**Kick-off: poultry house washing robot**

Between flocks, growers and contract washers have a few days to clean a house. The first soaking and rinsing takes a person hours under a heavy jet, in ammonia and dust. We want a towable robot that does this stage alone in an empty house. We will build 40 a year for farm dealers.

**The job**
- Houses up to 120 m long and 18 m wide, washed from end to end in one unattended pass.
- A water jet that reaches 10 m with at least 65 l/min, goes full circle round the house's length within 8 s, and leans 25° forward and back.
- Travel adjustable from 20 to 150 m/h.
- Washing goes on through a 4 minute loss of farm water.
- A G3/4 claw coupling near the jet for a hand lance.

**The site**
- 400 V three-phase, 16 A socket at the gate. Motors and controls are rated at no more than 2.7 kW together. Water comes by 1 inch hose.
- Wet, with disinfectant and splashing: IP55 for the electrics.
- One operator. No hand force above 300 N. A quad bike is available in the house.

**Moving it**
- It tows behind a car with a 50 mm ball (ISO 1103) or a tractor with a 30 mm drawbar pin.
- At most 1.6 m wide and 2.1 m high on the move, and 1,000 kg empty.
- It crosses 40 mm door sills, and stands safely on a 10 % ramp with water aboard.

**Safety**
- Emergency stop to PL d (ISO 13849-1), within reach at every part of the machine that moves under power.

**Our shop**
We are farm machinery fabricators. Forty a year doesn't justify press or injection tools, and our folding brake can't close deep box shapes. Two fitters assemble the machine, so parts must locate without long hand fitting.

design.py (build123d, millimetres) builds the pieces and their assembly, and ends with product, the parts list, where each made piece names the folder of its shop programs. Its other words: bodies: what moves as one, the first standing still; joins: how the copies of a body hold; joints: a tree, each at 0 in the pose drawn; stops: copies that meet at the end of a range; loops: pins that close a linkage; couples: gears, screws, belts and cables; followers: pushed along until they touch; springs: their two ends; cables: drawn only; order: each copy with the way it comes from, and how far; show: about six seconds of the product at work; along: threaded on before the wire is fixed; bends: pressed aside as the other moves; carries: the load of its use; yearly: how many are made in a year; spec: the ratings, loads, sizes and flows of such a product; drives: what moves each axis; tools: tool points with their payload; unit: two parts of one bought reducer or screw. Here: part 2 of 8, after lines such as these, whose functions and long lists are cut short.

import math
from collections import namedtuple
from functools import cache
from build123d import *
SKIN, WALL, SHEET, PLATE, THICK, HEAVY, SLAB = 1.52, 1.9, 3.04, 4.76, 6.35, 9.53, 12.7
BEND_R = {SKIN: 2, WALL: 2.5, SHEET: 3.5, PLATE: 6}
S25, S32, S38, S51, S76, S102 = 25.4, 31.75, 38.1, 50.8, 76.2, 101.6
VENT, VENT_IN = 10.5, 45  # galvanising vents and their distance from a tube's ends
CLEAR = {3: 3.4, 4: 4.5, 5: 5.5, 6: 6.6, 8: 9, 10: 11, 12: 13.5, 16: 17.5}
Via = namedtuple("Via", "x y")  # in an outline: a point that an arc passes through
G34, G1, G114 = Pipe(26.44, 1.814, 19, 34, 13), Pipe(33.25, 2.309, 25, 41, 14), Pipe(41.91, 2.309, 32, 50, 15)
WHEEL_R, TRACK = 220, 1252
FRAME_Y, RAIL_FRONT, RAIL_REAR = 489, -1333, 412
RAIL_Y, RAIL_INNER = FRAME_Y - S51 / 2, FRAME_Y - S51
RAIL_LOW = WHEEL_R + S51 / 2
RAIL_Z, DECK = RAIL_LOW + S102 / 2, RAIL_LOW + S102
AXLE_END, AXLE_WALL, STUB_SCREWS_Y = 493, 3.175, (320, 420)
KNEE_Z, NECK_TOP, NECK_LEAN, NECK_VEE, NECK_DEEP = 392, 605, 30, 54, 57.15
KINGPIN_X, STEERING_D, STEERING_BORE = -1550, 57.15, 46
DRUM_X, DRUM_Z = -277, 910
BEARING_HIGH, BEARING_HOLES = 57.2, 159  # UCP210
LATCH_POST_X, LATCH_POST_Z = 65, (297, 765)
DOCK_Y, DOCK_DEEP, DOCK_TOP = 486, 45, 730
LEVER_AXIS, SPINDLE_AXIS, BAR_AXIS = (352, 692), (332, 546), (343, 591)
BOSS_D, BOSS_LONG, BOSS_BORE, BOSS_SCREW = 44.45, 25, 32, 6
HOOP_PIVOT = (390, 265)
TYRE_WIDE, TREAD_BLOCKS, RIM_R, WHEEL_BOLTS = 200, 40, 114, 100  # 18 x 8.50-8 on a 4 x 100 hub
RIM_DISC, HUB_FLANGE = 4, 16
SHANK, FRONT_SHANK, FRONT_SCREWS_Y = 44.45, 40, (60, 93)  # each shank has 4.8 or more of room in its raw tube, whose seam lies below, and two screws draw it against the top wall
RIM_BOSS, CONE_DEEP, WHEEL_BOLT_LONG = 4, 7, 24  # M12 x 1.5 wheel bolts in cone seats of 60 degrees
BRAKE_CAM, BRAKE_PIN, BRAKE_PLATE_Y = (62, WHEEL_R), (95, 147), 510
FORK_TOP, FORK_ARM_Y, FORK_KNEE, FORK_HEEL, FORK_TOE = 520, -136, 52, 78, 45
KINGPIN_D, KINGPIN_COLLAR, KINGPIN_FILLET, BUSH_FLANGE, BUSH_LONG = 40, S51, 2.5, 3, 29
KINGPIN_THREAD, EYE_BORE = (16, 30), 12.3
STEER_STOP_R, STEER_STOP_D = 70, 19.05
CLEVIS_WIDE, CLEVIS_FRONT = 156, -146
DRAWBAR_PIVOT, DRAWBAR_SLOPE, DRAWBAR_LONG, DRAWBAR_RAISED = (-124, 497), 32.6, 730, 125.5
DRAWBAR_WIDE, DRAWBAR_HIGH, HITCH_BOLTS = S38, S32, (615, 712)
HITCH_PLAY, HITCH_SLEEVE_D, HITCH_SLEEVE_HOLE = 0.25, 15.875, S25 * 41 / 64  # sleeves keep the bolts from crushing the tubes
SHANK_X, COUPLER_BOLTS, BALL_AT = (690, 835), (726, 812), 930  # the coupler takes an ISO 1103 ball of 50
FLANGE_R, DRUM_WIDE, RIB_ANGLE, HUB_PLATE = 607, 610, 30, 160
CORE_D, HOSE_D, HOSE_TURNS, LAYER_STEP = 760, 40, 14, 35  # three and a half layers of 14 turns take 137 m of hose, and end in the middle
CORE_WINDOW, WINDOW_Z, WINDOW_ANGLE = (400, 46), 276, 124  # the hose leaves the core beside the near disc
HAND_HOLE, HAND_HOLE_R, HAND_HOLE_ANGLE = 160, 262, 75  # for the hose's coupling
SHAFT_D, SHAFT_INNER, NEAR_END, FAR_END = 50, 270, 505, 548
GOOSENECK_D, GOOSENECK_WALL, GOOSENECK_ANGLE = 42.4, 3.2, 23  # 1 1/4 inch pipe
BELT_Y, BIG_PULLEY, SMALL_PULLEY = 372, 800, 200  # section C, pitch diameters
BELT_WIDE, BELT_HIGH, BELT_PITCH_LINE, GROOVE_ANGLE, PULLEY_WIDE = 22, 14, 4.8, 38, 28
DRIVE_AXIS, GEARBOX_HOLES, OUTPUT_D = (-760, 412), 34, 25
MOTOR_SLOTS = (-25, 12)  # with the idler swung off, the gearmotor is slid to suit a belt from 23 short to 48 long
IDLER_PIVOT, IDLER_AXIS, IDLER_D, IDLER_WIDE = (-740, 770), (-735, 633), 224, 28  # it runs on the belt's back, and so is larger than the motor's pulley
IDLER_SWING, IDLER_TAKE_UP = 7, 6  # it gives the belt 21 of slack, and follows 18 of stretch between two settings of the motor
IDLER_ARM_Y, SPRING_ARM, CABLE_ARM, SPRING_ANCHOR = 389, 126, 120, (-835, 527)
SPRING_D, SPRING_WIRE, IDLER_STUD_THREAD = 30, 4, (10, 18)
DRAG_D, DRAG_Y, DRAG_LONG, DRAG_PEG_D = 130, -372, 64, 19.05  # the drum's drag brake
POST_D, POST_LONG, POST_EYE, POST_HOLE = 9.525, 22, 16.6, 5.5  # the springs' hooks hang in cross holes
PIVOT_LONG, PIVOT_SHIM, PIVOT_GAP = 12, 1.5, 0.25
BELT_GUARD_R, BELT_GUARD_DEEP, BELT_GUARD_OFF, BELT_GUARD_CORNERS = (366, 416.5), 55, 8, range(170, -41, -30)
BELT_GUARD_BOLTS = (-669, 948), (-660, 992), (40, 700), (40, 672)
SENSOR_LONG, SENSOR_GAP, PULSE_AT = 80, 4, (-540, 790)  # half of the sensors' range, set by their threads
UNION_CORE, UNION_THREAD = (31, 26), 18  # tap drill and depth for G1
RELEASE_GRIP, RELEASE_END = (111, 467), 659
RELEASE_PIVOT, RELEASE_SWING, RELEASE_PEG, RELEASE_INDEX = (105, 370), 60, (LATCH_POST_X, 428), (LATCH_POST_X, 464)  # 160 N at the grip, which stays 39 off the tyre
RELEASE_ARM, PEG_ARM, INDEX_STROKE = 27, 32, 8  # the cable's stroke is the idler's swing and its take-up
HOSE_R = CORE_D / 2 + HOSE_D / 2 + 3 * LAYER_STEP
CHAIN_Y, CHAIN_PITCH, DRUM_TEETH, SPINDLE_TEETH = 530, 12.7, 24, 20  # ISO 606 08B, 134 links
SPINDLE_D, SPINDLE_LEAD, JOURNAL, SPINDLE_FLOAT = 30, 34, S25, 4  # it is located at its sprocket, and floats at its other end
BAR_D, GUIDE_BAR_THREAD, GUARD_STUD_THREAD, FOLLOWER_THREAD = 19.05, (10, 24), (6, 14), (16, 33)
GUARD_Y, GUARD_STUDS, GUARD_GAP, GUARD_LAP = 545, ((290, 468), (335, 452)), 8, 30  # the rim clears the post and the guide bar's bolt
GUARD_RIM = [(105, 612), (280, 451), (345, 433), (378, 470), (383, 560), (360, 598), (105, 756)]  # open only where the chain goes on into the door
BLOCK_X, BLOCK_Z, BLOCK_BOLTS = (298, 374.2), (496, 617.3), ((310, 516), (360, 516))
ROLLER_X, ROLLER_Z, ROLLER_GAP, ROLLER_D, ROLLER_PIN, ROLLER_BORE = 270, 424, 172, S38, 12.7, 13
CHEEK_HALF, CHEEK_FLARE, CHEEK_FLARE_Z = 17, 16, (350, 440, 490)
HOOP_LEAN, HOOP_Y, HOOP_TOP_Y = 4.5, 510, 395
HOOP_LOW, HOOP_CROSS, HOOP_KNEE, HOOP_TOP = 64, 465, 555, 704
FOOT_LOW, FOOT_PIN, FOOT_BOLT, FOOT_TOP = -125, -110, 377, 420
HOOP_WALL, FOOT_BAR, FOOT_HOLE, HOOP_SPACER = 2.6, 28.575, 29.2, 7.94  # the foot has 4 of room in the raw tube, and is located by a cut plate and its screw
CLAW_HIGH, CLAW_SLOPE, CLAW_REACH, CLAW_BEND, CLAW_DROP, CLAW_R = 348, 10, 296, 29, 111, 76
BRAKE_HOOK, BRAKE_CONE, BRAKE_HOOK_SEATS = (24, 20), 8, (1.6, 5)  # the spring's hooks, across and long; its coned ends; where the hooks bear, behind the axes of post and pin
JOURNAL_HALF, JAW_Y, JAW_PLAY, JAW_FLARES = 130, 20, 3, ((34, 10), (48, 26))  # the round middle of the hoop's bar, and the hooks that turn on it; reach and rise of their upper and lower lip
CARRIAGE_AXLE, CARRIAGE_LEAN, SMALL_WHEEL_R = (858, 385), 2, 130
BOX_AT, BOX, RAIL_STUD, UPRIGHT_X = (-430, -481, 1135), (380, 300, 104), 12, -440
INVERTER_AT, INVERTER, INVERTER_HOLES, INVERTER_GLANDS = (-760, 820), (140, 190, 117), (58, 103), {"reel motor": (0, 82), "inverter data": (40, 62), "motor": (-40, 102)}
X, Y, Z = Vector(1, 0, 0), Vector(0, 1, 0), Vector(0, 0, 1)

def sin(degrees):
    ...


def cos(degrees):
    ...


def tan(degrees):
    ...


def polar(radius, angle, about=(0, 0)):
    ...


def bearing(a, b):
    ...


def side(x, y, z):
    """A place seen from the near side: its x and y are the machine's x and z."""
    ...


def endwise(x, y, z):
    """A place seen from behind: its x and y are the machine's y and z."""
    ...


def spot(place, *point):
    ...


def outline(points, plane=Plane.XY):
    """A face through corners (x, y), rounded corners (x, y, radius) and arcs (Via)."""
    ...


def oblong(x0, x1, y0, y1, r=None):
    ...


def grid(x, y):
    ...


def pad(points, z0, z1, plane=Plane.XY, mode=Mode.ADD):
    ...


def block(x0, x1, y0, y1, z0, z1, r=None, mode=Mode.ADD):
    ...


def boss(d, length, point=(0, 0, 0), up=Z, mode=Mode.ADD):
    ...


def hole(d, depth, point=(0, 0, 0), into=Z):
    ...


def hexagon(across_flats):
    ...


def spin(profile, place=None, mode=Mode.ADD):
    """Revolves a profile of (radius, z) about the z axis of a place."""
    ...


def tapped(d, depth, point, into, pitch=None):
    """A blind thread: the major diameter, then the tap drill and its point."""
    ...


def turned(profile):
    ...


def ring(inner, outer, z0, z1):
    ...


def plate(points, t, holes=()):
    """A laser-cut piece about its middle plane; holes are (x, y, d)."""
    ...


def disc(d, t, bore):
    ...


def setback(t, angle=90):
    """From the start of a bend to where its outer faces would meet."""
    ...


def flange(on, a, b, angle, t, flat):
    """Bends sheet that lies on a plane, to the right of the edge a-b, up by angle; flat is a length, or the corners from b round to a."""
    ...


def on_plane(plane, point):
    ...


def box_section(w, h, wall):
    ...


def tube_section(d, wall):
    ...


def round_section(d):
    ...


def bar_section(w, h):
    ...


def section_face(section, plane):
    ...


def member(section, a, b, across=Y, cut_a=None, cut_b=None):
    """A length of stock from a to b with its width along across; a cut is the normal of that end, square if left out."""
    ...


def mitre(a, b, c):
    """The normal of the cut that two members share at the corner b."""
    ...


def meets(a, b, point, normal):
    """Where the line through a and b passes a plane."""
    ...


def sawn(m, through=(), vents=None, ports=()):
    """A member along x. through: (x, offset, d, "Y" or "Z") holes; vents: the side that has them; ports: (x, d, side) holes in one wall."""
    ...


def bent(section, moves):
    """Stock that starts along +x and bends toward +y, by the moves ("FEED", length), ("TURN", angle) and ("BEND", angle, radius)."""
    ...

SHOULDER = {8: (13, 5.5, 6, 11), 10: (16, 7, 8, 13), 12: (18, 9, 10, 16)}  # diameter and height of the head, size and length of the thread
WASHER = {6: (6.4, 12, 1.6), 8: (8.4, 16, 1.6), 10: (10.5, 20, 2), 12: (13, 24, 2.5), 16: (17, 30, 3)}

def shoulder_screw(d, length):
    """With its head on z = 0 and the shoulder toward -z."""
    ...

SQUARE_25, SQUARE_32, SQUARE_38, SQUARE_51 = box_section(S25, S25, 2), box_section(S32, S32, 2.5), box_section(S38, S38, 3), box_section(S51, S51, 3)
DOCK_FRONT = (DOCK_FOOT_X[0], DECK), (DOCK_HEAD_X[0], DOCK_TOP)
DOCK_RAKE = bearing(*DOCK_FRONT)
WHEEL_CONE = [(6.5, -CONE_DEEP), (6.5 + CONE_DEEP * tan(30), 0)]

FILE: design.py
def make_rim():
    half, seat = TYRE_WIDE / 2 - 16, RIM_R - 13
    outer = [(RIM_R, half + 5), (RIM_R, half), (seat, half), (seat, 50), (seat - 12, 38)]
    inner = [(seat - 15, 39), (seat - 3, 51), (seat - 3, half + 1), (seat + 2, half + 5)]
    flipped = lambda points: [(r, -z) for r, z in points[::-1]]
    with BuildPart() as part:
        spin([*outer, *flipped(outer), *flipped(inner), (seat - 15, -RIM_DISC / 2), (30, -RIM_DISC / 2), (30, RIM_DISC / 2), (seat - 15, RIM_DISC / 2), *inner])
        for k in range(4):
            seat_at = Pos(*polar(WHEEL_BOLTS / 2, 90 * k), RIM_DISC / 2 + RIM_BOSS)
            spin([(0, -RIM_BOSS), (17, -RIM_BOSS), (13, 0), (0, 0)], seat_at)
            spin([(0, -RIM_BOSS - RIM_DISC), (6.5, -RIM_BOSS - RIM_DISC), *WHEEL_CONE, (0, 0)], seat_at, Mode.SUBTRACT)
        boss(9, 32, (*polar(seat - 9, 225), 42), (*polar(-0.45, 225), 1))
    return part.part


BRAKE_Z = BRAKE_PLATE_Y - TRACK / 2  # the back plate, in the wheel's own frame
HUB_FACE = -RIM_DISC / 2


def hub(braked):
    drum = [(15.1, BRAKE_Z + 12), (72, BRAKE_Z + 12), (72, BRAKE_Z + 5), (80, BRAKE_Z + 5), (80, BRAKE_Z + 45), (35, BRAKE_Z + 52)]
    with BuildPart() as part:
        spin([(0, 30.2), (15.1, 30.2), *(drum if braked else [(15.1, 4 - FORK_TOE), (35, 4 - FORK_TOE)]), (35, HUB_FACE - HUB_FLANGE), (65, HUB_FACE - HUB_FLANGE), (65, HUB_FACE), (29.8, HUB_FACE), (29, 44, 6), (0, 44)])
        for k in range(4):
            hole(12, HUB_FLANGE, (*polar(WHEEL_BOLTS / 2, 90 * k), HUB_FACE), -Z)
    return part.part


def make_rear_hub():
    return hub(True)


def make_front_hub():
    return hub(False)


REAR_STUB_HOLES, FRONT_STUB_HOLES = [Vector(0, -SHANK / 2, y - TRACK / 2) for y in STUB_SCREWS_Y], [Vector(0, -FRONT_SHANK / 2, -y) for y in FRONT_SCREWS_Y]


def make_rear_stub():
    with BuildPart() as part:
        block(-SHANK / 2, SHANK / 2, -SHANK / 2, SHANK / 2, REAR_STUB_HOLES[0].Z - 20, BRAKE_Z, 3)
        boss(170, 4, Z * BRAKE_Z)
        boss(30, 30 - BRAKE_Z, Z * BRAKE_Z)
        for p in REAR_STUB_HOLES:
            hole(12, SHANK, p, Y)
        hole(14.1, 4, (BRAKE_CAM[0], 0, BRAKE_Z))
    return part.part


BRAKE_ARM = math.dist(BRAKE_CAM, BRAKE_PIN)
BRAKE_ARM_Y = AXLE_END + 1.1 + THICK / 2


def make_brake_arm():
    """The brake's cam lever, symmetric about its own x axis."""
    with BuildPart() as part:
        pad(oblong(-13, BRAKE_ARM + 13, -13, 13, 12.9), -THICK / 2, THICK / 2)
        plate_z = BRAKE_PLATE_Y - BRAKE_ARM_Y
        spin([(0, 0), (9, 0), (9, plate_z - 0.1), (7, plate_z - 0.1), (7, plate_z + 4.1), (9, plate_z + 4.1), (9, plate_z + 8), (0, plate_z + 8)])
        boss(18, SHOULDER[10][3], (BRAKE_ARM, 0, -THICK / 2))
        hole(8, SHOULDER[10][3], (BRAKE_ARM, 0, -THICK / 2))
    return part.part


def make_front_stub():
    with BuildPart() as part:
        block(-FRONT_SHANK / 2, FRONT_SHANK / 2, -FRONT_SHANK / 2, FRONT_SHANK / 2, FRONT_STUB_HOLES[1].Z - 25, 3 - FORK_TOE, 3)
        boss(30, 27 + FORK_TOE, Z * (3 - FORK_TOE))
        for p in FRONT_STUB_HOLES:
            hole(12, FRONT_SHANK, p, Y)
    return part.part


# The fork's frame stands on the floor under the kingpin, with the drawbar toward -x.
FORK_Z, FORK_LOW = FORK_TOP - S51 / 2, WHEEL_R + FRONT_SHANK / 2 + SQUARE_51["wall"] - S51 / 2
FORK_LINE = [Vector(0, y, z) for y, z in ((FORK_HEEL, FORK_Z), (FORK_ARM_Y + FORK_KNEE, FORK_Z), (FORK_ARM_Y, FORK_Z - FORK_KNEE), (FORK_ARM_Y, FORK_LOW), (-FORK_TOE, FORK_LOW))]
FORK_CUTS = [None, *(mitre(*FORK_LINE[k : k + 3]) for k in range(3)), None]
FORK_CROWN, FORK_SHOULDER, FORK_ARM, FORK_FOOT = (member(SQUARE_51, *FORK_LINE[k : k + 2], X, *FORK_CUTS[k : k + 2]) for k in range(4))
STEERING_STOP = member(round_section(STEER_STOP_D), (-STEER_STOP_R, 0, FORK_TOP), (-STEER_STOP_R, 0, FORK_TOP + 18))


def make_fork_crown():
    return sawn(FORK_CROWN, [(FORK_HEEL, 0, KINGPIN_D + 0.5, "Z")])


def make_fork_shoulder():
    return sawn(FORK_SHOULDER)


def make_fork_arm():
    return sawn(FORK_ARM)


def make_fork_foot():
    return sawn(FORK_FOOT, ports=[(FORK_FOOT.length + FORK_TOE - y, CLEAR[12], -Z) for y in FRONT_SCREWS_Y])


def make_fork_clevis():
    """A channel with its back on z = 0, from the crown's front face forward."""
    long, half, deep = -CLEVIS_FRONT - S51 / 2, CLEVIS_WIDE / 2 - setback(PLATE), S51 - 4 - setback(PLATE)
    web, notch = Plane((0, 0, -PLATE)), 46
    with BuildPart() as part:
        block(notch - long, 0, -half, half, -PLATE, 0)
        width = long - notch
        flange(web, (0, -half), (-width, -half), -90, PLATE, [(long, 0, 10), (long, deep, 14), (0, deep)])
        flange(web, (-width, half), (0, half), -90, PLATE, [(width, deep), (-notch, deep, 14), (-notch, 0, 10)])
        hole(EYE_BORE, CLEVIS_WIDE, (DRAWBAR_PIVOT[0] + S51 / 2, -CLEVIS_WIDE / 2, DRAWBAR_PIVOT[1] - FORK_TOP), Y)
    return part.part


COLLAR_HIGH = NECK_TOP - S76 - 1 - BUSH_FLANGE - FORK_TOP
KINGPIN_TOP = COLLAR_HIGH + S76 + 2 + 2 * BUSH_FLANGE + 0.4
KINGPIN_R = KINGPIN_D / 2 - 0.04
FILLET_CENTRE = (KINGPIN_R + KINGPIN_FILLET, COLLAR_HIGH + KINGPIN_FILLET)
KINGPIN = [(0, -S51 - 4), (KINGPIN_R - 1, -S51 - 4), (KINGPIN_R, -S51 - 3), (KINGPIN_R, 0), (KINGPIN_COLLAR / 2, 0), (KINGPIN_COLLAR / 2, COLLAR_HIGH),
           polar(KINGPIN_FILLET, 270, FILLET_CENTRE), Via(*polar(KINGPIN_FILLET, 225, FILLET_CENTRE)), polar(KINGPIN_FILLET, 180, FILLET_CENTRE), (KINGPIN_R, KINGPIN_TOP - 1), (KINGPIN_R - 1, KINGPIN_TOP), (0, KINGPIN_TOP)]


def make_kingpin():
    with BuildPart() as part:
        spin(KINGPIN)
        tapped(*KINGPIN_THREAD, Z * KINGPIN_TOP, -Z)
    return part.part


def make_steering_bush():
    bore, seat = KINGPIN_D / 2 + 0.04, STEERING_BORE / 2 + 0.04
    return turned([(bore, BUSH_FLANGE - KINGPIN_FILLET), (bore + KINGPIN_FILLET, BUSH_FLANGE), (26, BUSH_FLANGE), (26, 0), (seat, 0), (seat, 0.5 - BUSH_LONG), (seat - 0.5, -BUSH_LONG), (bore, -BUSH_LONG)])


def make_kingpin_washer():
    return disc(54, PLATE, CLEAR[16])


def make_steering_stop():
    return sawn(STEERING_STOP)


# The drawbar's frame lies on its pivot, with x along the bar toward the hitch.
EYE_LONG = CLEVIS_WIDE - 2 * PLATE - 1
DRAWBAR_EYE = member(bar_section(S25, S32), (0, -EYE_LONG / 2, 0), (0, EYE_LONG / 2, 0), -X)
DRAWBAR_TUBE = member(box_section(DRAWBAR_WIDE, DRAWBAR_HIGH, 3), (S25 / 2, 0, 0), (DRAWBAR_LONG, 0, 0))
HITCH_FROM, HITCH_TOP = 545, DRAWBAR_HIGH / 2 + SHEET
HITCH_RISER = member(bar_section(S38, 12.7), (SHANK_X[0], 0, HITCH_TOP + 6.35), (DRAWBAR_LONG, 0, HITCH_TOP + 6.35))
HITCH_SHANK = member(SQUARE_38, *((x, 0, HITCH_TOP + 12.7 + S38 / 2) for x in SHANK_X))
HITCH_SLEEVE = member(tube_section(HITCH_SLEEVE_D, 2.4), (0, -S38 / 2, 0), (0, S38 / 2, 0), X)


def make_drawbar_eye():
    with BuildPart() as part:
        add(sawn(DRAWBAR_EYE))
        hole(EYE_BORE, EYE_LONG, into=X)
    return part.part


def make_drawbar_tube():
    return sawn(DRAWBAR_TUBE, [(x - S25 / 2, 0, HITCH_SLEEVE_HOLE, "Y") for x in HITCH_BOLTS], ports=[(VENT_IN + 60, VENT, -Z)])


def make_drawbar_gusset():
    return plate([(0, 8), (8, 0), (85, 0), (85, 4), (25, EYE_LONG / 2 - DRAWBAR_WIDE / 2 - 6), (0, EYE_LONG / 2 - DRAWBAR_WIDE / 2 - 6)], THICK)


def make_hitch_channel():
    """It straddles the drawbar; turned end for end it brings the tractor eye to the front."""
    half, long = DRAWBAR_WIDE / 2 + HITCH_PLAY - BEND_R[SHEET], DRAWBAR_LONG - HITCH_FROM
    with BuildPart() as part:
        block(0, long, -half, half, 0, SHEET)
        flange(Plane.XY, (long, -half), (0, -half), -90, SHEET, 26)
        flange(Plane.XY, (0, half), (long, half), -90, SHEET, 26)
        for x in HITCH_BOLTS:
            hole(CLEAR[10], S51, (x - HITCH_FROM, -S51 / 2, -DRAWBAR_HIGH / 2), Y)
    return part.part


def make_tractor_eye():
    return plate([polar(34, 30), Via(-34, 0), polar(34, -30), (75, -14), (75, 14)], HEAVY, [(0, 0, 40)])


def make_hitch_riser():
    return sawn(HITCH_RISER)


def make_hitch_shank():
    return sawn(HITCH_SHANK, [(x - SHANK_X[0], 0, HITCH_SLEEVE_HOLE, "Y") for x in COUPLER_BOLTS])


def make_hitch_sleeve():
    return sawn(HITCH_SLEEVE)


GRIP_X, GRIP_RISE, GRIP_TOP, GRIP_SLOPE = 580, 112, 48, 50


def make_hitch_grip():
    """Flat bar that rises from the channel, runs forward and comes down on the shank."""
    drop = (GRIP_RISE + setback(PLATE) - 12.7 - S38 - PLATE) / sin(GRIP_SLOPE) - BEND_R[PLATE] * tan(GRIP_SLOPE / 2)
    with BuildPart() as part:
        block(-12.5, 12.5, 0, GRIP_RISE, 0, PLATE)
        top = flange(Plane.XY, (-12.5, GRIP_RISE), (12.5, GRIP_RISE), 90, PLATE, GRIP_TOP)
        flange(top, (0, GRIP_TOP), (25, GRIP_TOP), GRIP_SLOPE, PLATE, drop)
    return part.part


def make_ball_coupler():
    """Pressed coupling head with its latch handle up, about the shank's axis; x as on the drawbar."""
    half, ball = S38 / 2, BALL_AT - COUPLER_BOLTS[0]
    with BuildPart() as part:
        block(-22, ball, -half - 3, half + 3, -half, half + 3)
        spin([(0, -half), (34, -half), (34, 3 - half), (29, 3 - half), (29, 2), Via(20.5, 22.5), (0, 31)], Pos(ball, 0, 0))
        block(-22, ball - 60, -half, half, -half, half, mode=Mode.SUBTRACT)
        spin([(0, -half), (25.2, -half), (25.2, 2), Via(17.8, 19.8), (0, 27.2)], Pos(ball, 0, 0), Mode.SUBTRACT)
        pad([(ball - 62, half + 2), (ball - 30, half + 2), (ball + 6, 62, 16), (ball - 66, 166, 5), (ball - 92, 150, 5), (ball - 84, 138), (ball - 76, 141), (ball - 26, 66, 8)], -12, 12, Plane.XZ)
        for x in COUPLER_BOLTS:
            hole(CLEAR[10], S51, (x - COUPLER_BOLTS[0], -S51 / 2, 0), Y)
    return part.part


def make_coupler_button():
    return plate(oblong(-13, 13, -8, 8, 5), 10)


# ---------------------------------------------------------------- drum and drive
DISC_Y = DRUM_WIDE / 2 + THICK  # a disc's outer face
RIM_INNER = FLANGE_R - S32
DRUM_RIB = member(SQUARE_25, (HUB_PLATE / 2, 0, S25 / 2), (RIM_INNER - 0.15, 0, S25 / 2))
RIM_SEAM = 70
RIM_VENTS, RIB_VENTS = [90 * k + a - RIM_SEAM for k in range(4) for a in (5, 32, 58, 85)], (150, DRUM_RIB.length - VENT_IN)
GOOSENECK = [("FEED", 45), ("BEND", 113, 85), ("FEED", 125), ("TURN", -70), ("BEND", 126, 85), ("FEED", 45)]


def make_drum_disc():
    with BuildPart() as part:
        spin(ring(S51 + 0.4, 2 * FLANGE_R - 12, -THICK / 2, THICK / 2))
        with PolarLocations(CORE_D / 2 - 25, 2, 90):
            Hole(10)  # the core drains here
        hole(HAND_HOLE, THICK, (HAND_HOLE_R, 0, -THICK / 2))
    return part.part


def make_drum_rim():
    with BuildPart() as part:
        revolve(section_face(SQUARE_32, Plane((FLANGE_R - S32 / 2, 0, 0), x_dir=X, z_dir=Y)), Axis.Z)
        for a in RIM_VENTS:
            hole(VENT, 5, (*polar(RIM_INNER - 1, a), 0), (*polar(1, a), 0))
    return part.part


def make_drum_rib():
    return sawn(DRUM_RIB, ports=[(x, VENT, Y) for x in RIB_VENTS])


def make_vent_plug():
    """Shuts a galvanising vent against the wash water; its lip snaps behind the tube's wall."""
    r = VENT / 2
    return turned([(0, 0), (r - 1, 0), (r - 1, -5.5), (r - 0.4, -5.5), (r + 0.35, -3), (r, -2.6), (r, 0.05), (7.5, 0.05), (7.5, 1.5), Via(4.5, 3.3), (0, 4)])


def make_hub_plate():
    return plate(oblong(-HUB_PLATE / 2, HUB_PLATE / 2, -HUB_PLATE / 2, HUB_PLATE / 2, 10), SLAB, [(0, 0, S51 + 0.4)])


def make_drum_core():
    """Rolled about z, with its seam at +x and the hose's window opposite."""
    with BuildPart() as part:
        spin(ring(CORE_D - 2 * PLATE, CORE_D, -DRUM_WIDE / 2, DRUM_WIDE / 2))
        half = math.degrees(CORE_WINDOW[0] / (CORE_D - PLATE))
        pad([(0, 0), polar(CORE_D, 180 - half), polar(CORE_D, 180 + half)], WINDOW_Z - CORE_WINDOW[1] / 2, WINDOW_Z + CORE_WINDOW[1] / 2, mode=Mode.SUBTRACT)
    return part.part


SEAT_R = SHAFT_D / 2 - 0.01


def stub_shaft(end):
    return [(0, 0), (S51 / 2, 0), (S51 / 2, 64), (SEAT_R, 64), (SEAT_R, end - SHAFT_INNER - 1), (SEAT_R - 1, end - SHAFT_INNER), (0, end - SHAFT_INNER)]


WATER_SHAFT, DRIVE_SHAFT = stub_shaft(NEAR_END), stub_shaft(FAR_END)
DRUM_KEY = (14, 9, 56, 5.5)  # DIN 6885: wide, high, long, deep in the shaft


def make_water_shaft():
    with BuildPart() as part:
        spin(WATER_SHAFT)
        hole(G1.bore, NEAR_END)
        hole(G1.d, UNION_THREAD, Z * (NEAR_END - SHAFT_INNER), -Z)
        hole(*UNION_CORE, Z * (NEAR_END - SHAFT_INNER), -Z)
        keyway(DRUM_KEY, SHAFT_D / 2, -DRAG_Y - SHAFT_INNER)
    return part.part


def key_outline(key, play=0):
    return oblong(-key[0] / 2 - play, key[0] / 2 + play, -key[2] / 2 - play, key[2] / 2 + play, key[0] / 2 + play)


def keyway(key, radius, z):
    pad(key_outline(key, 0.01), 0, key[1], Plane((radius - key[3], 0, z), x_dir=Y, z_dir=X), Mode.SUBTRACT)


def make_drive_shaft():
    with BuildPart() as part:
        spin(DRIVE_SHAFT)
        keyway(DRUM_KEY, SHAFT_D / 2, BELT_Y - SHAFT_INNER)
    return part.part


def parallel_key(key):
    with BuildPart() as part:
        pad(key_outline(key), 0, key[1], Plane((0, 0, 0), x_dir=Y, z_dir=X))
    return part.part


def make_drum_key():
    return parallel_key(DRUM_KEY)


def make_gooseneck():
    return bent(tube_section(GOOSENECK_D, GOOSENECK_WALL), GOOSENECK)


def make_wound_hose():
    """The layers of hose as one coil, with a crest for each turn and one for its start; the last layer ends in the middle."""
    r, step = HOSE_D / 2, (DRUM_WIDE - 1) / (HOSE_TURNS + 1)
    edge, crests = (1 - DRUM_WIDE) / 2, []
    for k in range(HOSE_TURNS + 1):
        layer = HOSE_R - (LAYER_STEP if k > HOSE_TURNS / 2 else 0)
        crests += [(layer + 2, edge + k * step), Via(layer + r, edge + (k + 0.5) * step), (layer + 2, edge + (k + 1) * step)]
    return turned([(CORE_D / 2 + 0.05, -edge), (CORE_D / 2 + 0.05, edge), *crests])


def insert_bearing(bore, race, collar, wide):
    """The turning part of a housed bearing, with the hole of its set screw toward +y."""
    with BuildPart() as part:
        spin([(bore / 2, -0.37 * wide), (collar / 2, -0.37 * wide), (collar / 2, -0.15 * wide), (race / 2, -0.15 * wide), (race / 2, 0.15 * wide), (collar / 2, 0.15 * wide), (collar / 2, 0.63 * wide), (bore / 2, 0.63 * wide)])
        hole(SET_SCREW[bore], collar, Z * (0.48 * wide), Y)
    return part.part


def insert_room(race, collar, wide):
    hole(collar + 0.2, 2 * wide, Z * -wide)
    hole(race + 0.1, 0.3 * wide + 0.1, Z * (-0.15 * wide - 0.05))


SET_SCREW = {SHAFT_D: 8, 20: 6, 8: 3}
UC210, UC204, SU08 = (SHAFT_D, 76, 63, 51.6), (20, 38, 30, 31), (8, 18, 14, 15)


def make_pillow_block():
    with BuildPart() as part:
        pad([(-103, -BEARING_HIGH), (103, -BEARING_HIGH), (103, 22 - BEARING_HIGH), (-103, 22 - BEARING_HIGH)], -30, 30)
        pad([(-64, 22 - BEARING_HIGH), (64, 22 - BEARING_HIGH), polar(57, 10), Via(0, 57), polar(57, 170)], -17, 17)
        insert_room(*UC210[1:])
        for s in (-1, 1):
            hole(19, 22, (s * BEARING_HOLES / 2, -BEARING_HIGH, 0), Y)
    return part.part


def make_pillow_insert():
    return insert_bearing(*UC210)


def vee(pitch_r, low, high):
    """The belt's section, or its groove, from low to high above the pitch line."""
    half = lambda h: BELT_WIDE / 2 + (h - BELT_PITCH_LINE) * tan(GROOVE_ANGLE / 2)
    return [(pitch_r + low, -half(low)), (pitch_r + high, -half(high)), (pitch_r + high, half(high)), (pitch_r + low, half(low))]


def pulley(d, bore, hub_d, hub_long, key, spokes=0):
    """A cast pulley with its keyway toward +x and its set screw toward -x."""
    r = d / 2
    with BuildPart() as part:
        spin(oblong(r - 26, r + BELT_PITCH_LINE, -PULLEY_WIDE / 2, PULLEY_WIDE / 2))
        spin(vee(r, -15, 6), mode=Mode.SUBTRACT)
        if not spokes:
            spin(oblong(hub_d / 2 - 1, r - 25, -6, 6))
        spin(ring(bore, hub_d, -hub_long / 2, hub_long / 2))
        for k in range(spokes):
            pad([(hub_d / 2 - 10, -22), (r - 20, -13), (r - 20, 13), (hub_d / 2 - 10, 22)], -9, 9, Plane(Rot(0, 0, 360 / spokes * (k + 0.5))))
        block(0, bore / 2 + key[1] - key[3] + 0.3, -key[0] / 2 - 0.02, key[0] / 2 + 0.02, -hub_long / 2, hub_long / 2, mode=Mode.SUBTRACT)
        hole(8, hub_d, Z * (hub_long / 2 - 7), -X)
    return part.part


MOTOR_KEY = (8, 7, 40, 4)


def make_drum_pulley():
    return pulley(BIG_PULLEY, SHAFT_D, 110, 64, DRUM_KEY, 6)


def make_motor_pulley():
    return pulley(SMALL_PULLEY, OUTPUT_D, 60, 54, MOTOR_KEY)


def make_motor_key():
    return parallel_key(MOTOR_KEY)


DRAG_REACH = DRUM_X - UPRIGHT_X
DRAG_PEG = member(round_section(DRAG_PEG_D), *((UPRIGHT_X, y, DRUM_Z) for y in (BOX_AT[1] + SHEET + S38, DRAG_Y + 10)), X)

def make_drag_brake():
    """Hub, linings, disc springs and ring nut. It keeps the hose taut and the coil tight when the belt is slack, and stops the full drum within half a turn."""
    half, key = DRAG_LONG / 2, DRUM_KEY
    with BuildPart() as part:
        spin([(SHAFT_D / 2, -half), (40, -half), (40, -18), (DRAG_D / 2, -18), (DRAG_D / 2, -5), (40, -5), (40, 5), (DRAG_D / 2, 5), (DRAG_D / 2, 12), (50, 18), (50, half), (SHAFT_D / 2, half)])
        block(0, SHAFT_D / 2 + key[1] - key[3] + 0.3, -key[0] / 2 - 0.02, key[0] / 2 + 0.02, -half, half, mode=Mode.SUBTRACT)
        hole(8, 50, Z * 25, -X)
    return part.part


def make_drag_brake_arm():
    """The plate between the linings, with a fork that a peg keeps from turning."""
    r, fork = DRAG_PEG_D / 2 + 0.05, -DRAG_REACH - 14
    return plate([polar(68, -50), Via(0, 68), polar(68, 230), (-24, fork, 4), (-r, fork, 2), (-r, 4 - DRAG_REACH), Via(0, 4 + r - DRAG_REACH), (r, 4 - DRAG_REACH), (r, fork, 2), (24, fork, 4)], 9.96, [(0, 0, 80.1)])


def make_drag_peg():
    return sawn(DRAG_PEG)


def wrap(wheels):
    """The path of a belt anticlockwise round wheels (centre, radius); a negative radius bears on its back."""
    touch = []
    for (a, ra), (b, rb) in zip(wheels, [*wheels[1:], wheels[0]]):
        touch.append(bearing(a, b) - math.degrees(math.acos((ra - rb) / math.dist(a, b))))
    path = []
    for (centre, r), start, end in zip(wheels, [touch[-1], *touch], touch):
        turn = (end - start) % 360 if r > 0 else -((start - end) % 360)
        path += [polar(r, start, centre), Via(*polar(r, start + turn / 2, centre)), polar(r, end, centre)]
    return path


def from_drum(point):
    return point[0] - DRUM_X, point[1] - DRUM_Z


def make_v_belt():
    path = wrap([((0, 0), BIG_PULLEY / 2), (from_drum(IDLER_AXIS), -IDLER_D / 2 - BELT_PITCH_LINE), (from_drum(DRIVE_AXIS), SMALL_PULLEY / 2)])
    start = Vector(path[0]).normalized()
    with BuildPart() as part:
        sweep(outline(vee(BIG_PULLEY / 2, BELT_PITCH_LINE - BELT_HIGH, BELT_PITCH_LINE), Plane((0, 0, 0), x_dir=start, z_dir=start.cross(Z))), outline(path).outer_wire())
    return part.part


def make_reel_gearmotor():
    """Double worm reducer and motor, behind its mounting face on z = 0."""
    with BuildPart() as part:
        block(-70, 102, -62, 62, -103, 0, 12)
        block(22, 104, 62, 170, -112, -34, 10)
        boss(140, 205, (104, 135, -77), X)
        boss(128, 25, (309, 135, -77), X)
        block(140, 230, 195, 240, -122, -32, 6)
        hole(OUTPUT_D + 0.1, 95, into=-Z)
        hole(45.1, 60.1, Z * -19.95, -Z)
        for x, y in grid(GEARBOX_HOLES, GEARBOX_HOLES):
            hole(8, 18, (x, y, 0), -Z)
    return part.part


PULLEY_Z = RAIL_INNER - BELT_Y


def make_reel_gearmotor_shaft():
    with BuildPart() as part:
        r = OUTPUT_D / 2
        spin([(0, -90), (r, -90), (r, -80), (22.5, -80), (22.5, -20), (r, -20), (r, PULLEY_Z + 28), (0, PULLEY_Z + 28)])
        keyway(MOTOR_KEY, r, PULLEY_Z)
    return part.part


def from_drive(point):
    return point[0] - DRIVE_AXIS[0], point[1] - DRIVE_AXIS[1]


def make_motor_plate():
    """Welded to the far rail and to the drum's stand; the gearmotor slides in its slots."""
    low, stand_x, (front, rear) = RAIL_LOW + 25, DRUM_X - 23, MOTOR_SLOTS
    corners = [(-862, low, 8), (-680, low, 8), (-680, 590, 60), (-560, 685, 60), (stand_x, 685, 8), (stand_x, 790, 8), (-520, 830, 60), (-600, 930, 40), (-640, 1015, 12), (-700, 1015, 12), (-862, 925, 30)]
    inverter = [(INVERTER_AT[0] + x, INVERTER_AT[1] + z) for x, z in grid(*INVERTER_HOLES)]
    holes = [(*from_drive(p), d) for p, d in ((PULSE_AT, 12), *((p, CLEAR[6]) for p in BELT_GUARD_BOLTS[:2]), *((p, 5) for p in inverter))]
    with BuildPart() as part:
        add(plate([(*from_drive(p), p[2]) for p in corners], THICK, holes))
        for z, reach, r in ((0, 0, OUTPUT_D / 2 + 2), *((s * GEARBOX_HOLES, GEARBOX_HOLES, CLEAR[8] / 2) for s in (-1, 1))):
            block(front - reach - r, rear + reach + r, z - r, z + r, -THICK, THICK, r, Mode.SUBTRACT)
    return part.part


def make_belt_guard():
    """An arch over the big pulley; it closes the gap between drum and door, and keeps a finger's width from the drum's ribs."""
    inner, corners = BELT_GUARD_R[0], [polar(BELT_GUARD_R[1] / cos(15), a) for a in BELT_GUARD_CORNERS]
    first, last = BELT_GUARD_CORNERS[0] + 7, BELT_GUARD_CORNERS[-1]
    with BuildPart() as part:
        pad([polar(inner, first), polar(BELT_GUARD_R[1], first), *corners, polar(inner, last), Via(0, inner)], 0, SHEET)
        for a, b in zip(corners, corners[1:]):
            along = bearing(a, b)
            flange(Plane.XY, polar(2, along, a), polar(-2, along, b), 90, SHEET, BELT_GUARD_DEEP)
        for p in BELT_GUARD_BOLTS:
            hole(CLEAR[6], SHEET, (*from_drum(p), 0))
    return part.part


GUARD_LUG = member(bar_section(THICK, S51), *((BELT_GUARD_BOLTS[2][0], RAIL_INNER - THICK / 2, z) for z in (RAIL_Z, BELT_GUARD_BOLTS[2][1] + 15)))


def make_guard_spacer():
    return turned(ring(6.4, 15, 0, BELT_GUARD_OFF))


def make_guard_lug():
    return sawn(GUARD_LUG, [(z - RAIL_Z, 0, CLEAR[6], "Y") for _, z in BELT_GUARD_BOLTS[2:]])


IDLER_ANGLE, IDLER_REACH = bearing(IDLER_PIVOT, IDLER_AXIS), math.dist(IDLER_PIVOT, IDLER_AXIS)
PLATE_Y = RAIL_INNER - THICK  # the motor plate's inner face
IDLER_STUD_LONG = PLATE_Y - IDLER_ARM_Y - HEAVY - PIVOT_GAP
IDLER_STUD = member(round_section(S25), (0, 0, 0), (IDLER_STUD_LONG, 0, 0))


def make_idler_stud():
    with BuildPart() as part:
        add(sawn(IDLER_STUD))
        tapped(*IDLER_STUD_THREAD, X * IDLER_STUD_LONG, -X)
    return part.part


def make_idler_arm():
    """A T: the spring pulls on one end of its bar and the cable on the other, in a slot that lets the idler follow the belt."""
    free = CABLE_ARM * math.radians(IDLER_TAKE_UP)
    points = [(-20, -SPRING_ARM - 14, 10), (12, -SPRING_ARM - 14, 10), (18, -18, 20), (IDLER_REACH + 15, -15, 14), (IDLER_REACH + 15, 15, 14), (18, 18, 20), (12, CABLE_ARM + 12, 10), (-free - 12, CABLE_ARM + 12, 10)]
    with BuildPart() as part:
        add(plate(points, HEAVY, [(0, 0, 12.2), (IDLER_REACH, 0, 10)]))
        block(-free - 5, 5, CABLE_ARM - 5, CABLE_ARM + 5, -HEAVY, HEAVY, 4.9, Mode.SUBTRACT)
    return part.part


def make_pivot_screw():
    return shoulder_screw(12, PIVOT_LONG)


def make_pivot_shim():
    return turned(ring(12.1, 18, -PIVOT_SHIM, 0))


IDLER_Z = IDLER_ARM_Y - BELT_Y


def make_idler():
    r, half = IDLER_D / 2, IDLER_WIDE / 2
    flank = [(16.05, 5.05), (9.05, 5.05), (9.05, 8), (22, 8), (26, 1.5), (r - 3, 1.5), (r - 3, half), (r, half)]
    return turned([*flank, *((x, -z) for x, z in flank[::-1])])


def make_idler_axle():
    with BuildPart() as part:
        spin([(0, -IDLER_Z - HEAVY), (5, -IDLER_Z - HEAVY), (5, -IDLER_Z), (9, -IDLER_Z), (9, -5), (16, -5), (16, 5), (9, 5), (9, 15), (0, 15)])
        pad(hexagon(8), 8, 15, mode=Mode.SUBTRACT)
    return part.part


SPRING_EYE = polar(SPRING_ARM, IDLER_ANGLE - 90, IDLER_PIVOT)
SPRING_Y = PLATE_Y - POST_EYE
SPRING_POST = member(round_section(POST_D), (0, 0, 0), (POST_LONG, 0, 0))


def make_spring_post():
    return sawn(SPRING_POST, [(POST_EYE, 0, POST_HOLE, "Z")])


def spring_ends(a, b, y):
    """Where a spring meets the posts at a and b of the side view."""
    return [Vector(x, y, z) for x, z in (polar(POST_D / 2, bearing(a, b), a), polar(POST_D / 2, bearing(b, a), b))]


def make_idler_spring():
    """Its ends are coned down to hooks of the brake springs' size, which bend less than hooks of the coil's size."""
    long, hook_r = math.dist(SPRING_EYE, SPRING_ANCHOR) - POST_D, BRAKE_HOOK[0] / 2
    flank = [(hook_r, 0), (SPRING_D / 2, BRAKE_CONE), (SPRING_D / 2, long - BRAKE_CONE), (hook_r, long)]
    return turned([*flank, *((r - SPRING_WIRE, z) for r, z in flank[::-1])])


CABLE_STOP = member(bar_section(12.7, 12.7), (0, 0, 0), (42, 0, 0))


def make_cable_stop():
    return sawn(CABLE_STOP, [(35, 0, 6.5, "Y")])


GRIP_ANGLE, GRIP_R = bearing(RELEASE_PIVOT, RELEASE_GRIP), math.dist(RELEASE_PIVOT, RELEASE_GRIP)
RELEASE_Y = FRAME_Y - PIVOT_GAP - HEAVY / 2
RELEASE_HANDLE = member(tube_section(S25, 2.5), (RELEASE_GRIP[0], -RELEASE_Y - HEAVY / 2, RELEASE_GRIP[1]), (RELEASE_GRIP[0], -RELEASE_END, RELEASE_GRIP[1]), X)
RELEASE_STOP = member(round_section(9.525), *((RELEASE_PEG[0], y, RELEASE_PEG[1]) for y in (-FRAME_Y, 12 - FRAME_Y)), X)
RELEASE_LUG = member(bar_section(S25, S25), *((RELEASE_PIVOT[0], -FRAME_Y - S25 / 2, z) for z in (LATCH_POST_Z[0], RELEASE_PIVOT[1] + 20)))
RELEASE_EYE_ANGLE = 90 + RELEASE_SWING / 2


def peg_slot(arm, start, swing):
    """An arc in a lever, whose ends stop it on a peg of 9.525."""
    r = 9.525 / 2
    end = lambda angle, s: [polar(arm + s * (r + 0.4), angle), Via(*polar(r, angle + s * 90, polar(arm, angle))), polar(arm - s * (r + 0.4), angle)]
    return [*end(start, -1), Via(*polar(arm + r + 0.4, start + swing / 2)), *end(start + swing, 1), Via(*polar(arm - r - 0.4, start + swing / 2))]


def make_release_lever():
    """A quadrant about its pivot; the ends of its slot are the stops, the index pin locks it at both, and the cable hangs above the pivot."""
    grip, index_r, index = polar(GRIP_R, GRIP_ANGLE), math.dist(RELEASE_PIVOT, RELEASE_INDEX), bearing(RELEASE_PIVOT, RELEASE_INDEX)
    rim = index_r + 11
    with BuildPart() as part:
        pad([(17, -19, 16), polar(15, GRIP_ANGLE - 90, grip), Via(*polar(15, GRIP_ANGLE - 45, grip)), polar(GRIP_R + 15, GRIP_ANGLE), polar(rim, 100), Via(*polar(rim, 135)), polar(rim, 180), (-rim + 14, -19, 8)], -HEAVY / 2, HEAVY / 2)
        pad(peg_slot(math.dist(RELEASE_PIVOT, RELEASE_PEG), bearing(RELEASE_PIVOT, RELEASE_PEG), RELEASE_SWING), -HEAVY, HEAVY, mode=Mode.SUBTRACT)
        for centre, d in (((0, 0), 12.2), (polar(RELEASE_ARM, RELEASE_EYE_ANGLE), 7), *((polar(index_r, index + a), CLEAR[6]) for a in (0, RELEASE_SWING))):
            hole(d, HEAVY, (*centre, -HEAVY / 2))
    return part.part


def make_release_lug():
    return sawn(RELEASE_LUG, [(RELEASE_PIVOT[1] - LATCH_POST_Z[0], 0, 10, "Y")])


def make_index_plunger():
    """M12 x 1.5; the collar of its pin runs in a chamber."""
    with BuildPart() as part:
        boss(12, 25, up=-Z)
        pad(hexagon(14), 0, 6)
        hole(6.1, 31, Z * -25)
        hole(8.1, 3.1 + INDEX_STROKE, Z * -20.05)
    return part.part


def make_index_pin():
    return turned([(0, -32), (2.5, -32), (3, -31.5), (3, -20), (4, -20), (4, -17), (3, -17), (3, 6.5), (7, 6.5), (7, 16), (12.5, 19), (12.5, 25, 3), (0, 26)])


def make_release_handle():
    return sawn(RELEASE_HANDLE)


def make_release_stop():
    return sawn(RELEASE_STOP)


def proximity_switch(long=SENSOR_LONG):
    """M12 x 1, with its face on z = 0 and its plug toward +z."""
    return turned([(0, 0), (6, 0), (6, long), (5, long), (5, long + 16), (0, long + 16)])


def make_sensor_nut():
    return panel_nut(12, 17, 4)


def make_drum_sensor():
    return proximity_switch()


# ---------------------------------------------------------------- hose guide


def pitch_radius(teeth):
    return CHAIN_PITCH / 2 / sin(180 / teeth)


def sprocket(teeth, bore, hub_d, hub_long=26):
    """Its hub points to +z, with the set screw toward +y; the chain's plates ride on the shoulders beside the teeth."""
    r, step = pitch_radius(teeth), 360 / teeth
    gaps = [p for k in range(teeth) for p in (polar(r + 3.5, (k - 0.42) * step), Via(*polar(r - 4.25, k * step)), polar(r + 3.5, (k + 0.42) * step))]
    with BuildPart() as part:
        pad(gaps, -3.6, 3.6)
        boss(2 * r - 12, 12, Z * -6)
        boss(hub_d, hub_long)
        hole(bore, hub_long + 6, Z * -6)
        hole(8, hub_d, Z * 18, Y)
    return part.part


def make_drum_sprocket():
    return sprocket(DRUM_TEETH, SHAFT_D, 72)


def make_spindle_sprocket():
    return sprocket(SPINDLE_TEETH, JOURNAL, 48, CHAIN_Y - DOCK_Y - BUSH_COLLAR - 0.4)


def make_chain():
    around = lambda grow: wrap([((0, 0), pitch_radius(DRUM_TEETH) + grow), (from_drum(SPINDLE_AXIS), pitch_radius(SPINDLE_TEETH) + grow)])
    with BuildPart() as part:
        pad(around(6), -6, 6)
        pad(around(-6), -6, 6, mode=Mode.SUBTRACT)
        pad(around(4), -3.9, 3.9, mode=Mode.SUBTRACT)
    return part.part


GUARD_STUD = member(round_section(12.7), (0, 0, 0), (GUARD_Y - DOCK_Y, 0, 0))


def make_chain_guard():
    """A pan over the chain outside the door, about the spindle; its rim goes all round the sprocket."""
    corners = [from_spindle(p) for p in GUARD_RIM]
    with BuildPart() as part:
        pad(corners, 0, SKIN)
        for a, b in zip(corners, corners[1:]):
            along = bearing(a, b)
            flange(Plane.XY, polar(-1, along, b), polar(1, along, a), 90, SKIN, GUARD_Y - DOCK_Y - GUARD_GAP - BEND_R[SKIN])
        for p in GUARD_STUDS:
            hole(CLEAR[6], SKIN, (*from_spindle(p), 0))
    return part.part


def make_guard_back():
    """Welded on the far dock post; it closes the guard's inner side ahead of the post."""
    lap = Vector(DOCK_FRONT[0]) + X * GUARD_LAP, Vector(polar(1, DOCK_RAKE + 90))
    low, high = (tuple(meets(a, b, *lap))[:2] for a, b in (GUARD_RIM[:2], GUARD_RIM[-2:]))
    return plate([(*from_spindle(p), 5) for p in (GUARD_RIM[0], low, high, GUARD_RIM[-1])], SHEET)


def make_guard_stud():
    with BuildPart() as part:
        add(sawn(GUARD_STUD))
        tapped(*GUARD_STUD_THREAD, X * GUARD_STUD.length, -X)
    return part.part


BOSS_INNER = DOCK_Y - PLATE - BOSS_LONG
BUSH_COLLAR, BUSH_THROUGH = 4, PLATE + BOSS_LONG + 0.5
DOCK_BUSH = [(JOURNAL / 2 + 0.2, BUSH_COLLAR), (BOSS_D / 2, BUSH_COLLAR), (BOSS_D / 2, 0), (BOSS_BORE / 2 + 0.04, 0), (BOSS_BORE / 2 + 0.04, 0.8 - BUSH_THROUGH), (BOSS_BORE / 2 - 0.5, -BUSH_THROUGH), (JOURNAL / 2 + 0.2, -BUSH_THROUGH)]


BUSH_HOLE = Vector(BOSS_BORE / 2 + 1, 0, -PLATE - BOSS_LONG / 2)


def make_dock_bush():
    """A set screw reaches into the hole in its wall, and keeps it against the spindle's thrust."""
    with BuildPart() as part:
        spin(DOCK_BUSH)
        hole(BOSS_SCREW + 0.2, BOSS_BORE / 2, BUSH_HOLE, -X)
    return part.part


def make_spindle():
    """Cross-grooved, with z toward the sprocket."""
    shoulder, r = DOCK_Y - BUSH_THROUGH - 0.4, SPINDLE_D / 2
    return turned([(0, -DOCK_Y - 2), (JOURNAL / 2, -DOCK_Y - 2), (JOURNAL / 2, SPINDLE_FLOAT - shoulder), (r, SPINDLE_FLOAT - shoulder), (r, shoulder), (JOURNAL / 2, shoulder), (JOURNAL / 2, CHAIN_Y + 8), (0, CHAIN_Y + 8)])


FOLLOWER_DEEP = SPINDLE_AXIS[1] - BLOCK_Z[0]


FOLLOWER_LONG = FOLLOWER_THREAD[1] - 3  # two pitches short of the tap


def make_follower():
    with BuildPart() as part:
        pad(hexagon(22), -8, 0)
        boss(FOLLOWER_THREAD[0], FOLLOWER_LONG)
        boss(12, FOLLOWER_DEEP - SPINDLE_D / 2 - 0.2)
    return part.part


GUIDE_BAR = member(round_section(BAR_D), *((BAR_AXIS[0], s * (DOCK_Y - PLATE - WASHER[10][2]), BAR_AXIS[1]) for s in (-1, 1)), X)  # washers make up the posts' welded width


def make_guide_bar():
    with BuildPart() as part:
        add(sawn(GUIDE_BAR))
        tapped(*GUIDE_BAR_THREAD, (0, 0, 0), X)
        tapped(*GUIDE_BAR_THREAD, X * GUIDE_BAR.length, -X)
    return part.part


def from_spindle(point):
    return point[0] - SPINDLE_AXIS[0], point[1] - SPINDLE_AXIS[1]


BLOCK_CORNERS = from_spindle((BLOCK_X[0], BLOCK_Z[0])), from_spindle((BLOCK_X[1], BLOCK_Z[1]))
BLOCK_BORES = [(SPINDLE_AXIS, SPINDLE_D + 0.5), (BAR_AXIS, BAR_D + 0.45), *((p, CLEAR[8]) for p in BLOCK_BOLTS)]


def make_guide_block():
    (x0, y0), (x1, y1) = BLOCK_CORNERS
    with BuildPart() as part:
        block(x0, x1, y0, y1, -S76 / 2, S76 / 2)
        for centre, d in BLOCK_BORES:
            hole(d, S76, (*from_spindle(centre), -S76 / 2))
        hole(*FOLLOWER_THREAD, (0, y0, 0), Y)
        hole(FOLLOWER_THREAD[0] - 1.5, -y0, (0, y0, 0), Y)
    return part.part


ROLLERS = [(ROLLER_X, ROLLER_Z + s * ROLLER_GAP / 2) for s in (-1, 1)]


def make_guide_cheek():
    """With its inner face on z = 0; its edges flare outward, and lead the hose."""
    low, top, (front, rear) = ROLLERS[0][1] - 16, SPINDLE_AXIS[1] - SPINDLE_D / 2 - 2, (ROLLER_X - CHEEK_HALF, ROLLER_X + CHEEK_HALF)
    corners = [(front, low, 10), (rear, low, 10), (rear, 462, 12), (BLOCK_X[1], BLOCK_Z[0], 8), (BLOCK_X[1], top, 5), (front, top, 10)]
    z0, z1, z2 = CHEEK_FLARE_Z
    with BuildPart() as part:
        pad([(*from_spindle(p), p[2]) for p in corners], 0, SHEET)
        for a, b in (((front, z0), (front, z2)), ((rear, z1), (rear, z0))):
            flange(Plane.XY, from_spindle(a), from_spindle(b), 45, SHEET, [(math.dist(a, b), CHEEK_FLARE, 5), (0, CHEEK_FLARE, 5)])
        for p in (*BLOCK_BOLTS, *ROLLERS):
            hole(CLEAR[8], SHEET, (*from_spindle(p), 0))
    return part.part


def make_far_guide_cheek():
    with BuildPart() as part:
        add(mirror(make_guide_cheek(), Plane.XY, mode=Mode.PRIVATE))
    return part.part


ROLLER_SLEEVE = member(tube_section(ROLLER_PIN, 2), (-S76 / 2, 0, 0), (S76 / 2, 0, 0))
ROLLER_HALF = S76 / 2 - 0.6
GUIDE_ROLLER = ring(ROLLER_BORE, ROLLER_D, -ROLLER_HALF, ROLLER_HALF)


def make_roller_sleeve():
    return sawn(ROLLER_SLEEVE)


def make_guide_roller():
    return turned(GUIDE_ROLLER)


# ---------------------------------------------------------------- lift hoop and lever


def on_hoop(point, tilt=0):
    """A point of the hoop in the machine's side view."""
    return polar(math.hypot(*point), bearing((0, 0), point) - HOOP_LEAN - tilt, HOOP_PIVOT)


HOOP = Pos(HOOP_PIVOT[0], 0, HOOP_PIVOT[1]) * Rot(0, HOOP_LEAN, 0)
CARRIAGE = Pos(CARRIAGE_AXLE[0], 0, CARRIAGE_AXLE[1]) * Rot(0, CARRIAGE_LEAN, 0)
HOOP_BAR_AT = on_plane(Plane(CARRIAGE * side(0, 0, 0)), spot(HOOP, Z * HOOP_TOP))  # in the docked carriage's side view
# The lever lowers the carriage, which hangs by its hooks and leans on the claws, until its wheels touch the floor. From there on the hoop floats: a pull of 125 N on the legs
# takes the carriage over its balance, it turns on the bar, and at the end of the swing it stands upright on wheels and runners and rolls off the bar.
# Coming home, its lower jaws lift the waiting bar into the hooks. The reel winds on, and with 300 N draws hoop and carriage back until the legs lie on the claws;
# the funnel has then centred the mast, and the home sensor sees it and stops the reel. What the lever lifts after that leaves 170 of hose slack: one turn grows by 28, and stays 54 inside the flanges.
TOUCHDOWN = bearing(HOOP_PIVOT, CARRIAGE_AXLE) + math.degrees(math.asin((HOOP_PIVOT[1] - SMALL_WHEEL_R) / math.dist(HOOP_PIVOT, CARRIAGE_AXLE)))
HOOP_SWING = math.degrees(math.acos((SMALL_WHEEL_R + HOOP_BAR_AT[1] - HOOP_PIVOT[1]) / HOOP_TOP)) - HOOP_LEAN
HOOP_LINE = [Vector(0, y, z) for y, z in ((-HOOP_Y, HOOP_LOW), (-HOOP_Y, HOOP_KNEE), (-HOOP_TOP_Y, HOOP_TOP), (-JOURNAL_HALF, HOOP_TOP))]
HOOP_CUTS = [None, *(mitre(*HOOP_LINE[k : k + 3]) for k in range(2)), None]
HOOP_LEG, HOOP_SHOULDER, HOOP_BAR = (member(box_section(S38, S38, HOOP_WALL), *HOOP_LINE[k : k + 2], X, *HOOP_CUTS[k : k + 2]) for k in range(3))
HOOP_JOURNAL = member(tube_section(S51, HEAVY), *((0, s * JOURNAL_HALF, HOOP_TOP) for s in (-1, 1)), X)
HOOP_INNER = HOOP_Y - S38 / 2
HOOP_TIE = member(SQUARE_38, (0, -HOOP_INNER, HOOP_CROSS), (0, HOOP_INNER, HOOP_CROSS), X)
FOOT_OUTER = HOOP_Y + S38 / 2 - HOOP_WALL
FOOT_Y = FOOT_OUTER - FOOT_BAR / 2
HOOP_FOOT = member(bar_section(FOOT_BAR, FOOT_BAR), (0, -FOOT_Y, FOOT_LOW), (0, -FOOT_Y, FOOT_TOP))


def make_hoop_leg():
    """Its seam lies on the inner side; a screw draws the foot against the outer wall."""
    return sawn(HOOP_LEG, ports=[(FOOT_BOLT - HOOP_LOW, CLEAR[10], -Z)])


def make_hoop_leg_plate():
    """Closes the leg's mouth round the foot."""
    with BuildPart() as part:
        block(-S38 / 2, S38 / 2, -S38 / 2 - 2, FOOT_Y - HOOP_INNER, -PLATE, 0, 4)
        block(-FOOT_HOLE / 2, FOOT_HOLE / 2, -FOOT_HOLE / 2, FOOT_HOLE / 2, -PLATE, 0, mode=Mode.SUBTRACT)
    return part.part


def make_hoop_shoulder():
    return sawn(HOOP_SHOULDER)


def make_hoop_bar():
    return sawn(HOOP_BAR)


def make_hoop_journal():
    """The carriage's hooks turn on it."""
    return sawn(HOOP_JOURNAL)


def make_hoop_tie():
    return sawn(HOOP_TIE, vents=Z)


def make_hoop_foot():
    return sawn(HOOP_FOOT, [(z - FOOT_LOW, 0, d, "Y") for z, d in ((FOOT_PIN, 10.2), (0, 12.2), (FOOT_BOLT, 10))])


def make_hoop_spacer():
    """Picked from a set in steps of 1, to suit the welded widths of frame and hoop."""
    return disc(30, HOOP_SPACER, 12.4)


CLAW_TANGENT = CLAW_R * tan(CLAW_BEND / 2)
CLAW_MOVES = [("FEED", S38 / 2 + CLAW_REACH - CLAW_TANGENT), ("BEND", CLAW_BEND, CLAW_R), ("FEED", CLAW_DROP - CLAW_TANGENT)]
CLAW_ROOT = Vector(0, S25 / 2 - HOOP_INNER, CLAW_HIGH)
CLAW_OUT, CLAW_DOWN = (Vector(cos(a), 0, -sin(a)) for a in (CLAW_SLOPE, CLAW_SLOPE + CLAW_BEND))
CLAW_END = CLAW_ROOT + CLAW_OUT * CLAW_REACH + CLAW_DOWN * (CLAW_DROP + THICK / 2)
LEG_FRONT = Plane(HOOP.inverse() * CARRIAGE * endwise(-S38 / 2, 0, 0))
CLAW_TIP = member(bar_section(S25, THICK), CLAW_END - CLAW_DOWN.cross(Y) * (S25 / 2), meets(CLAW_END, CLAW_END + CLAW_DOWN.cross(Y), LEG_FRONT.origin, LEG_FRONT.z_dir), cut_b=LEG_FRONT.z_dir)
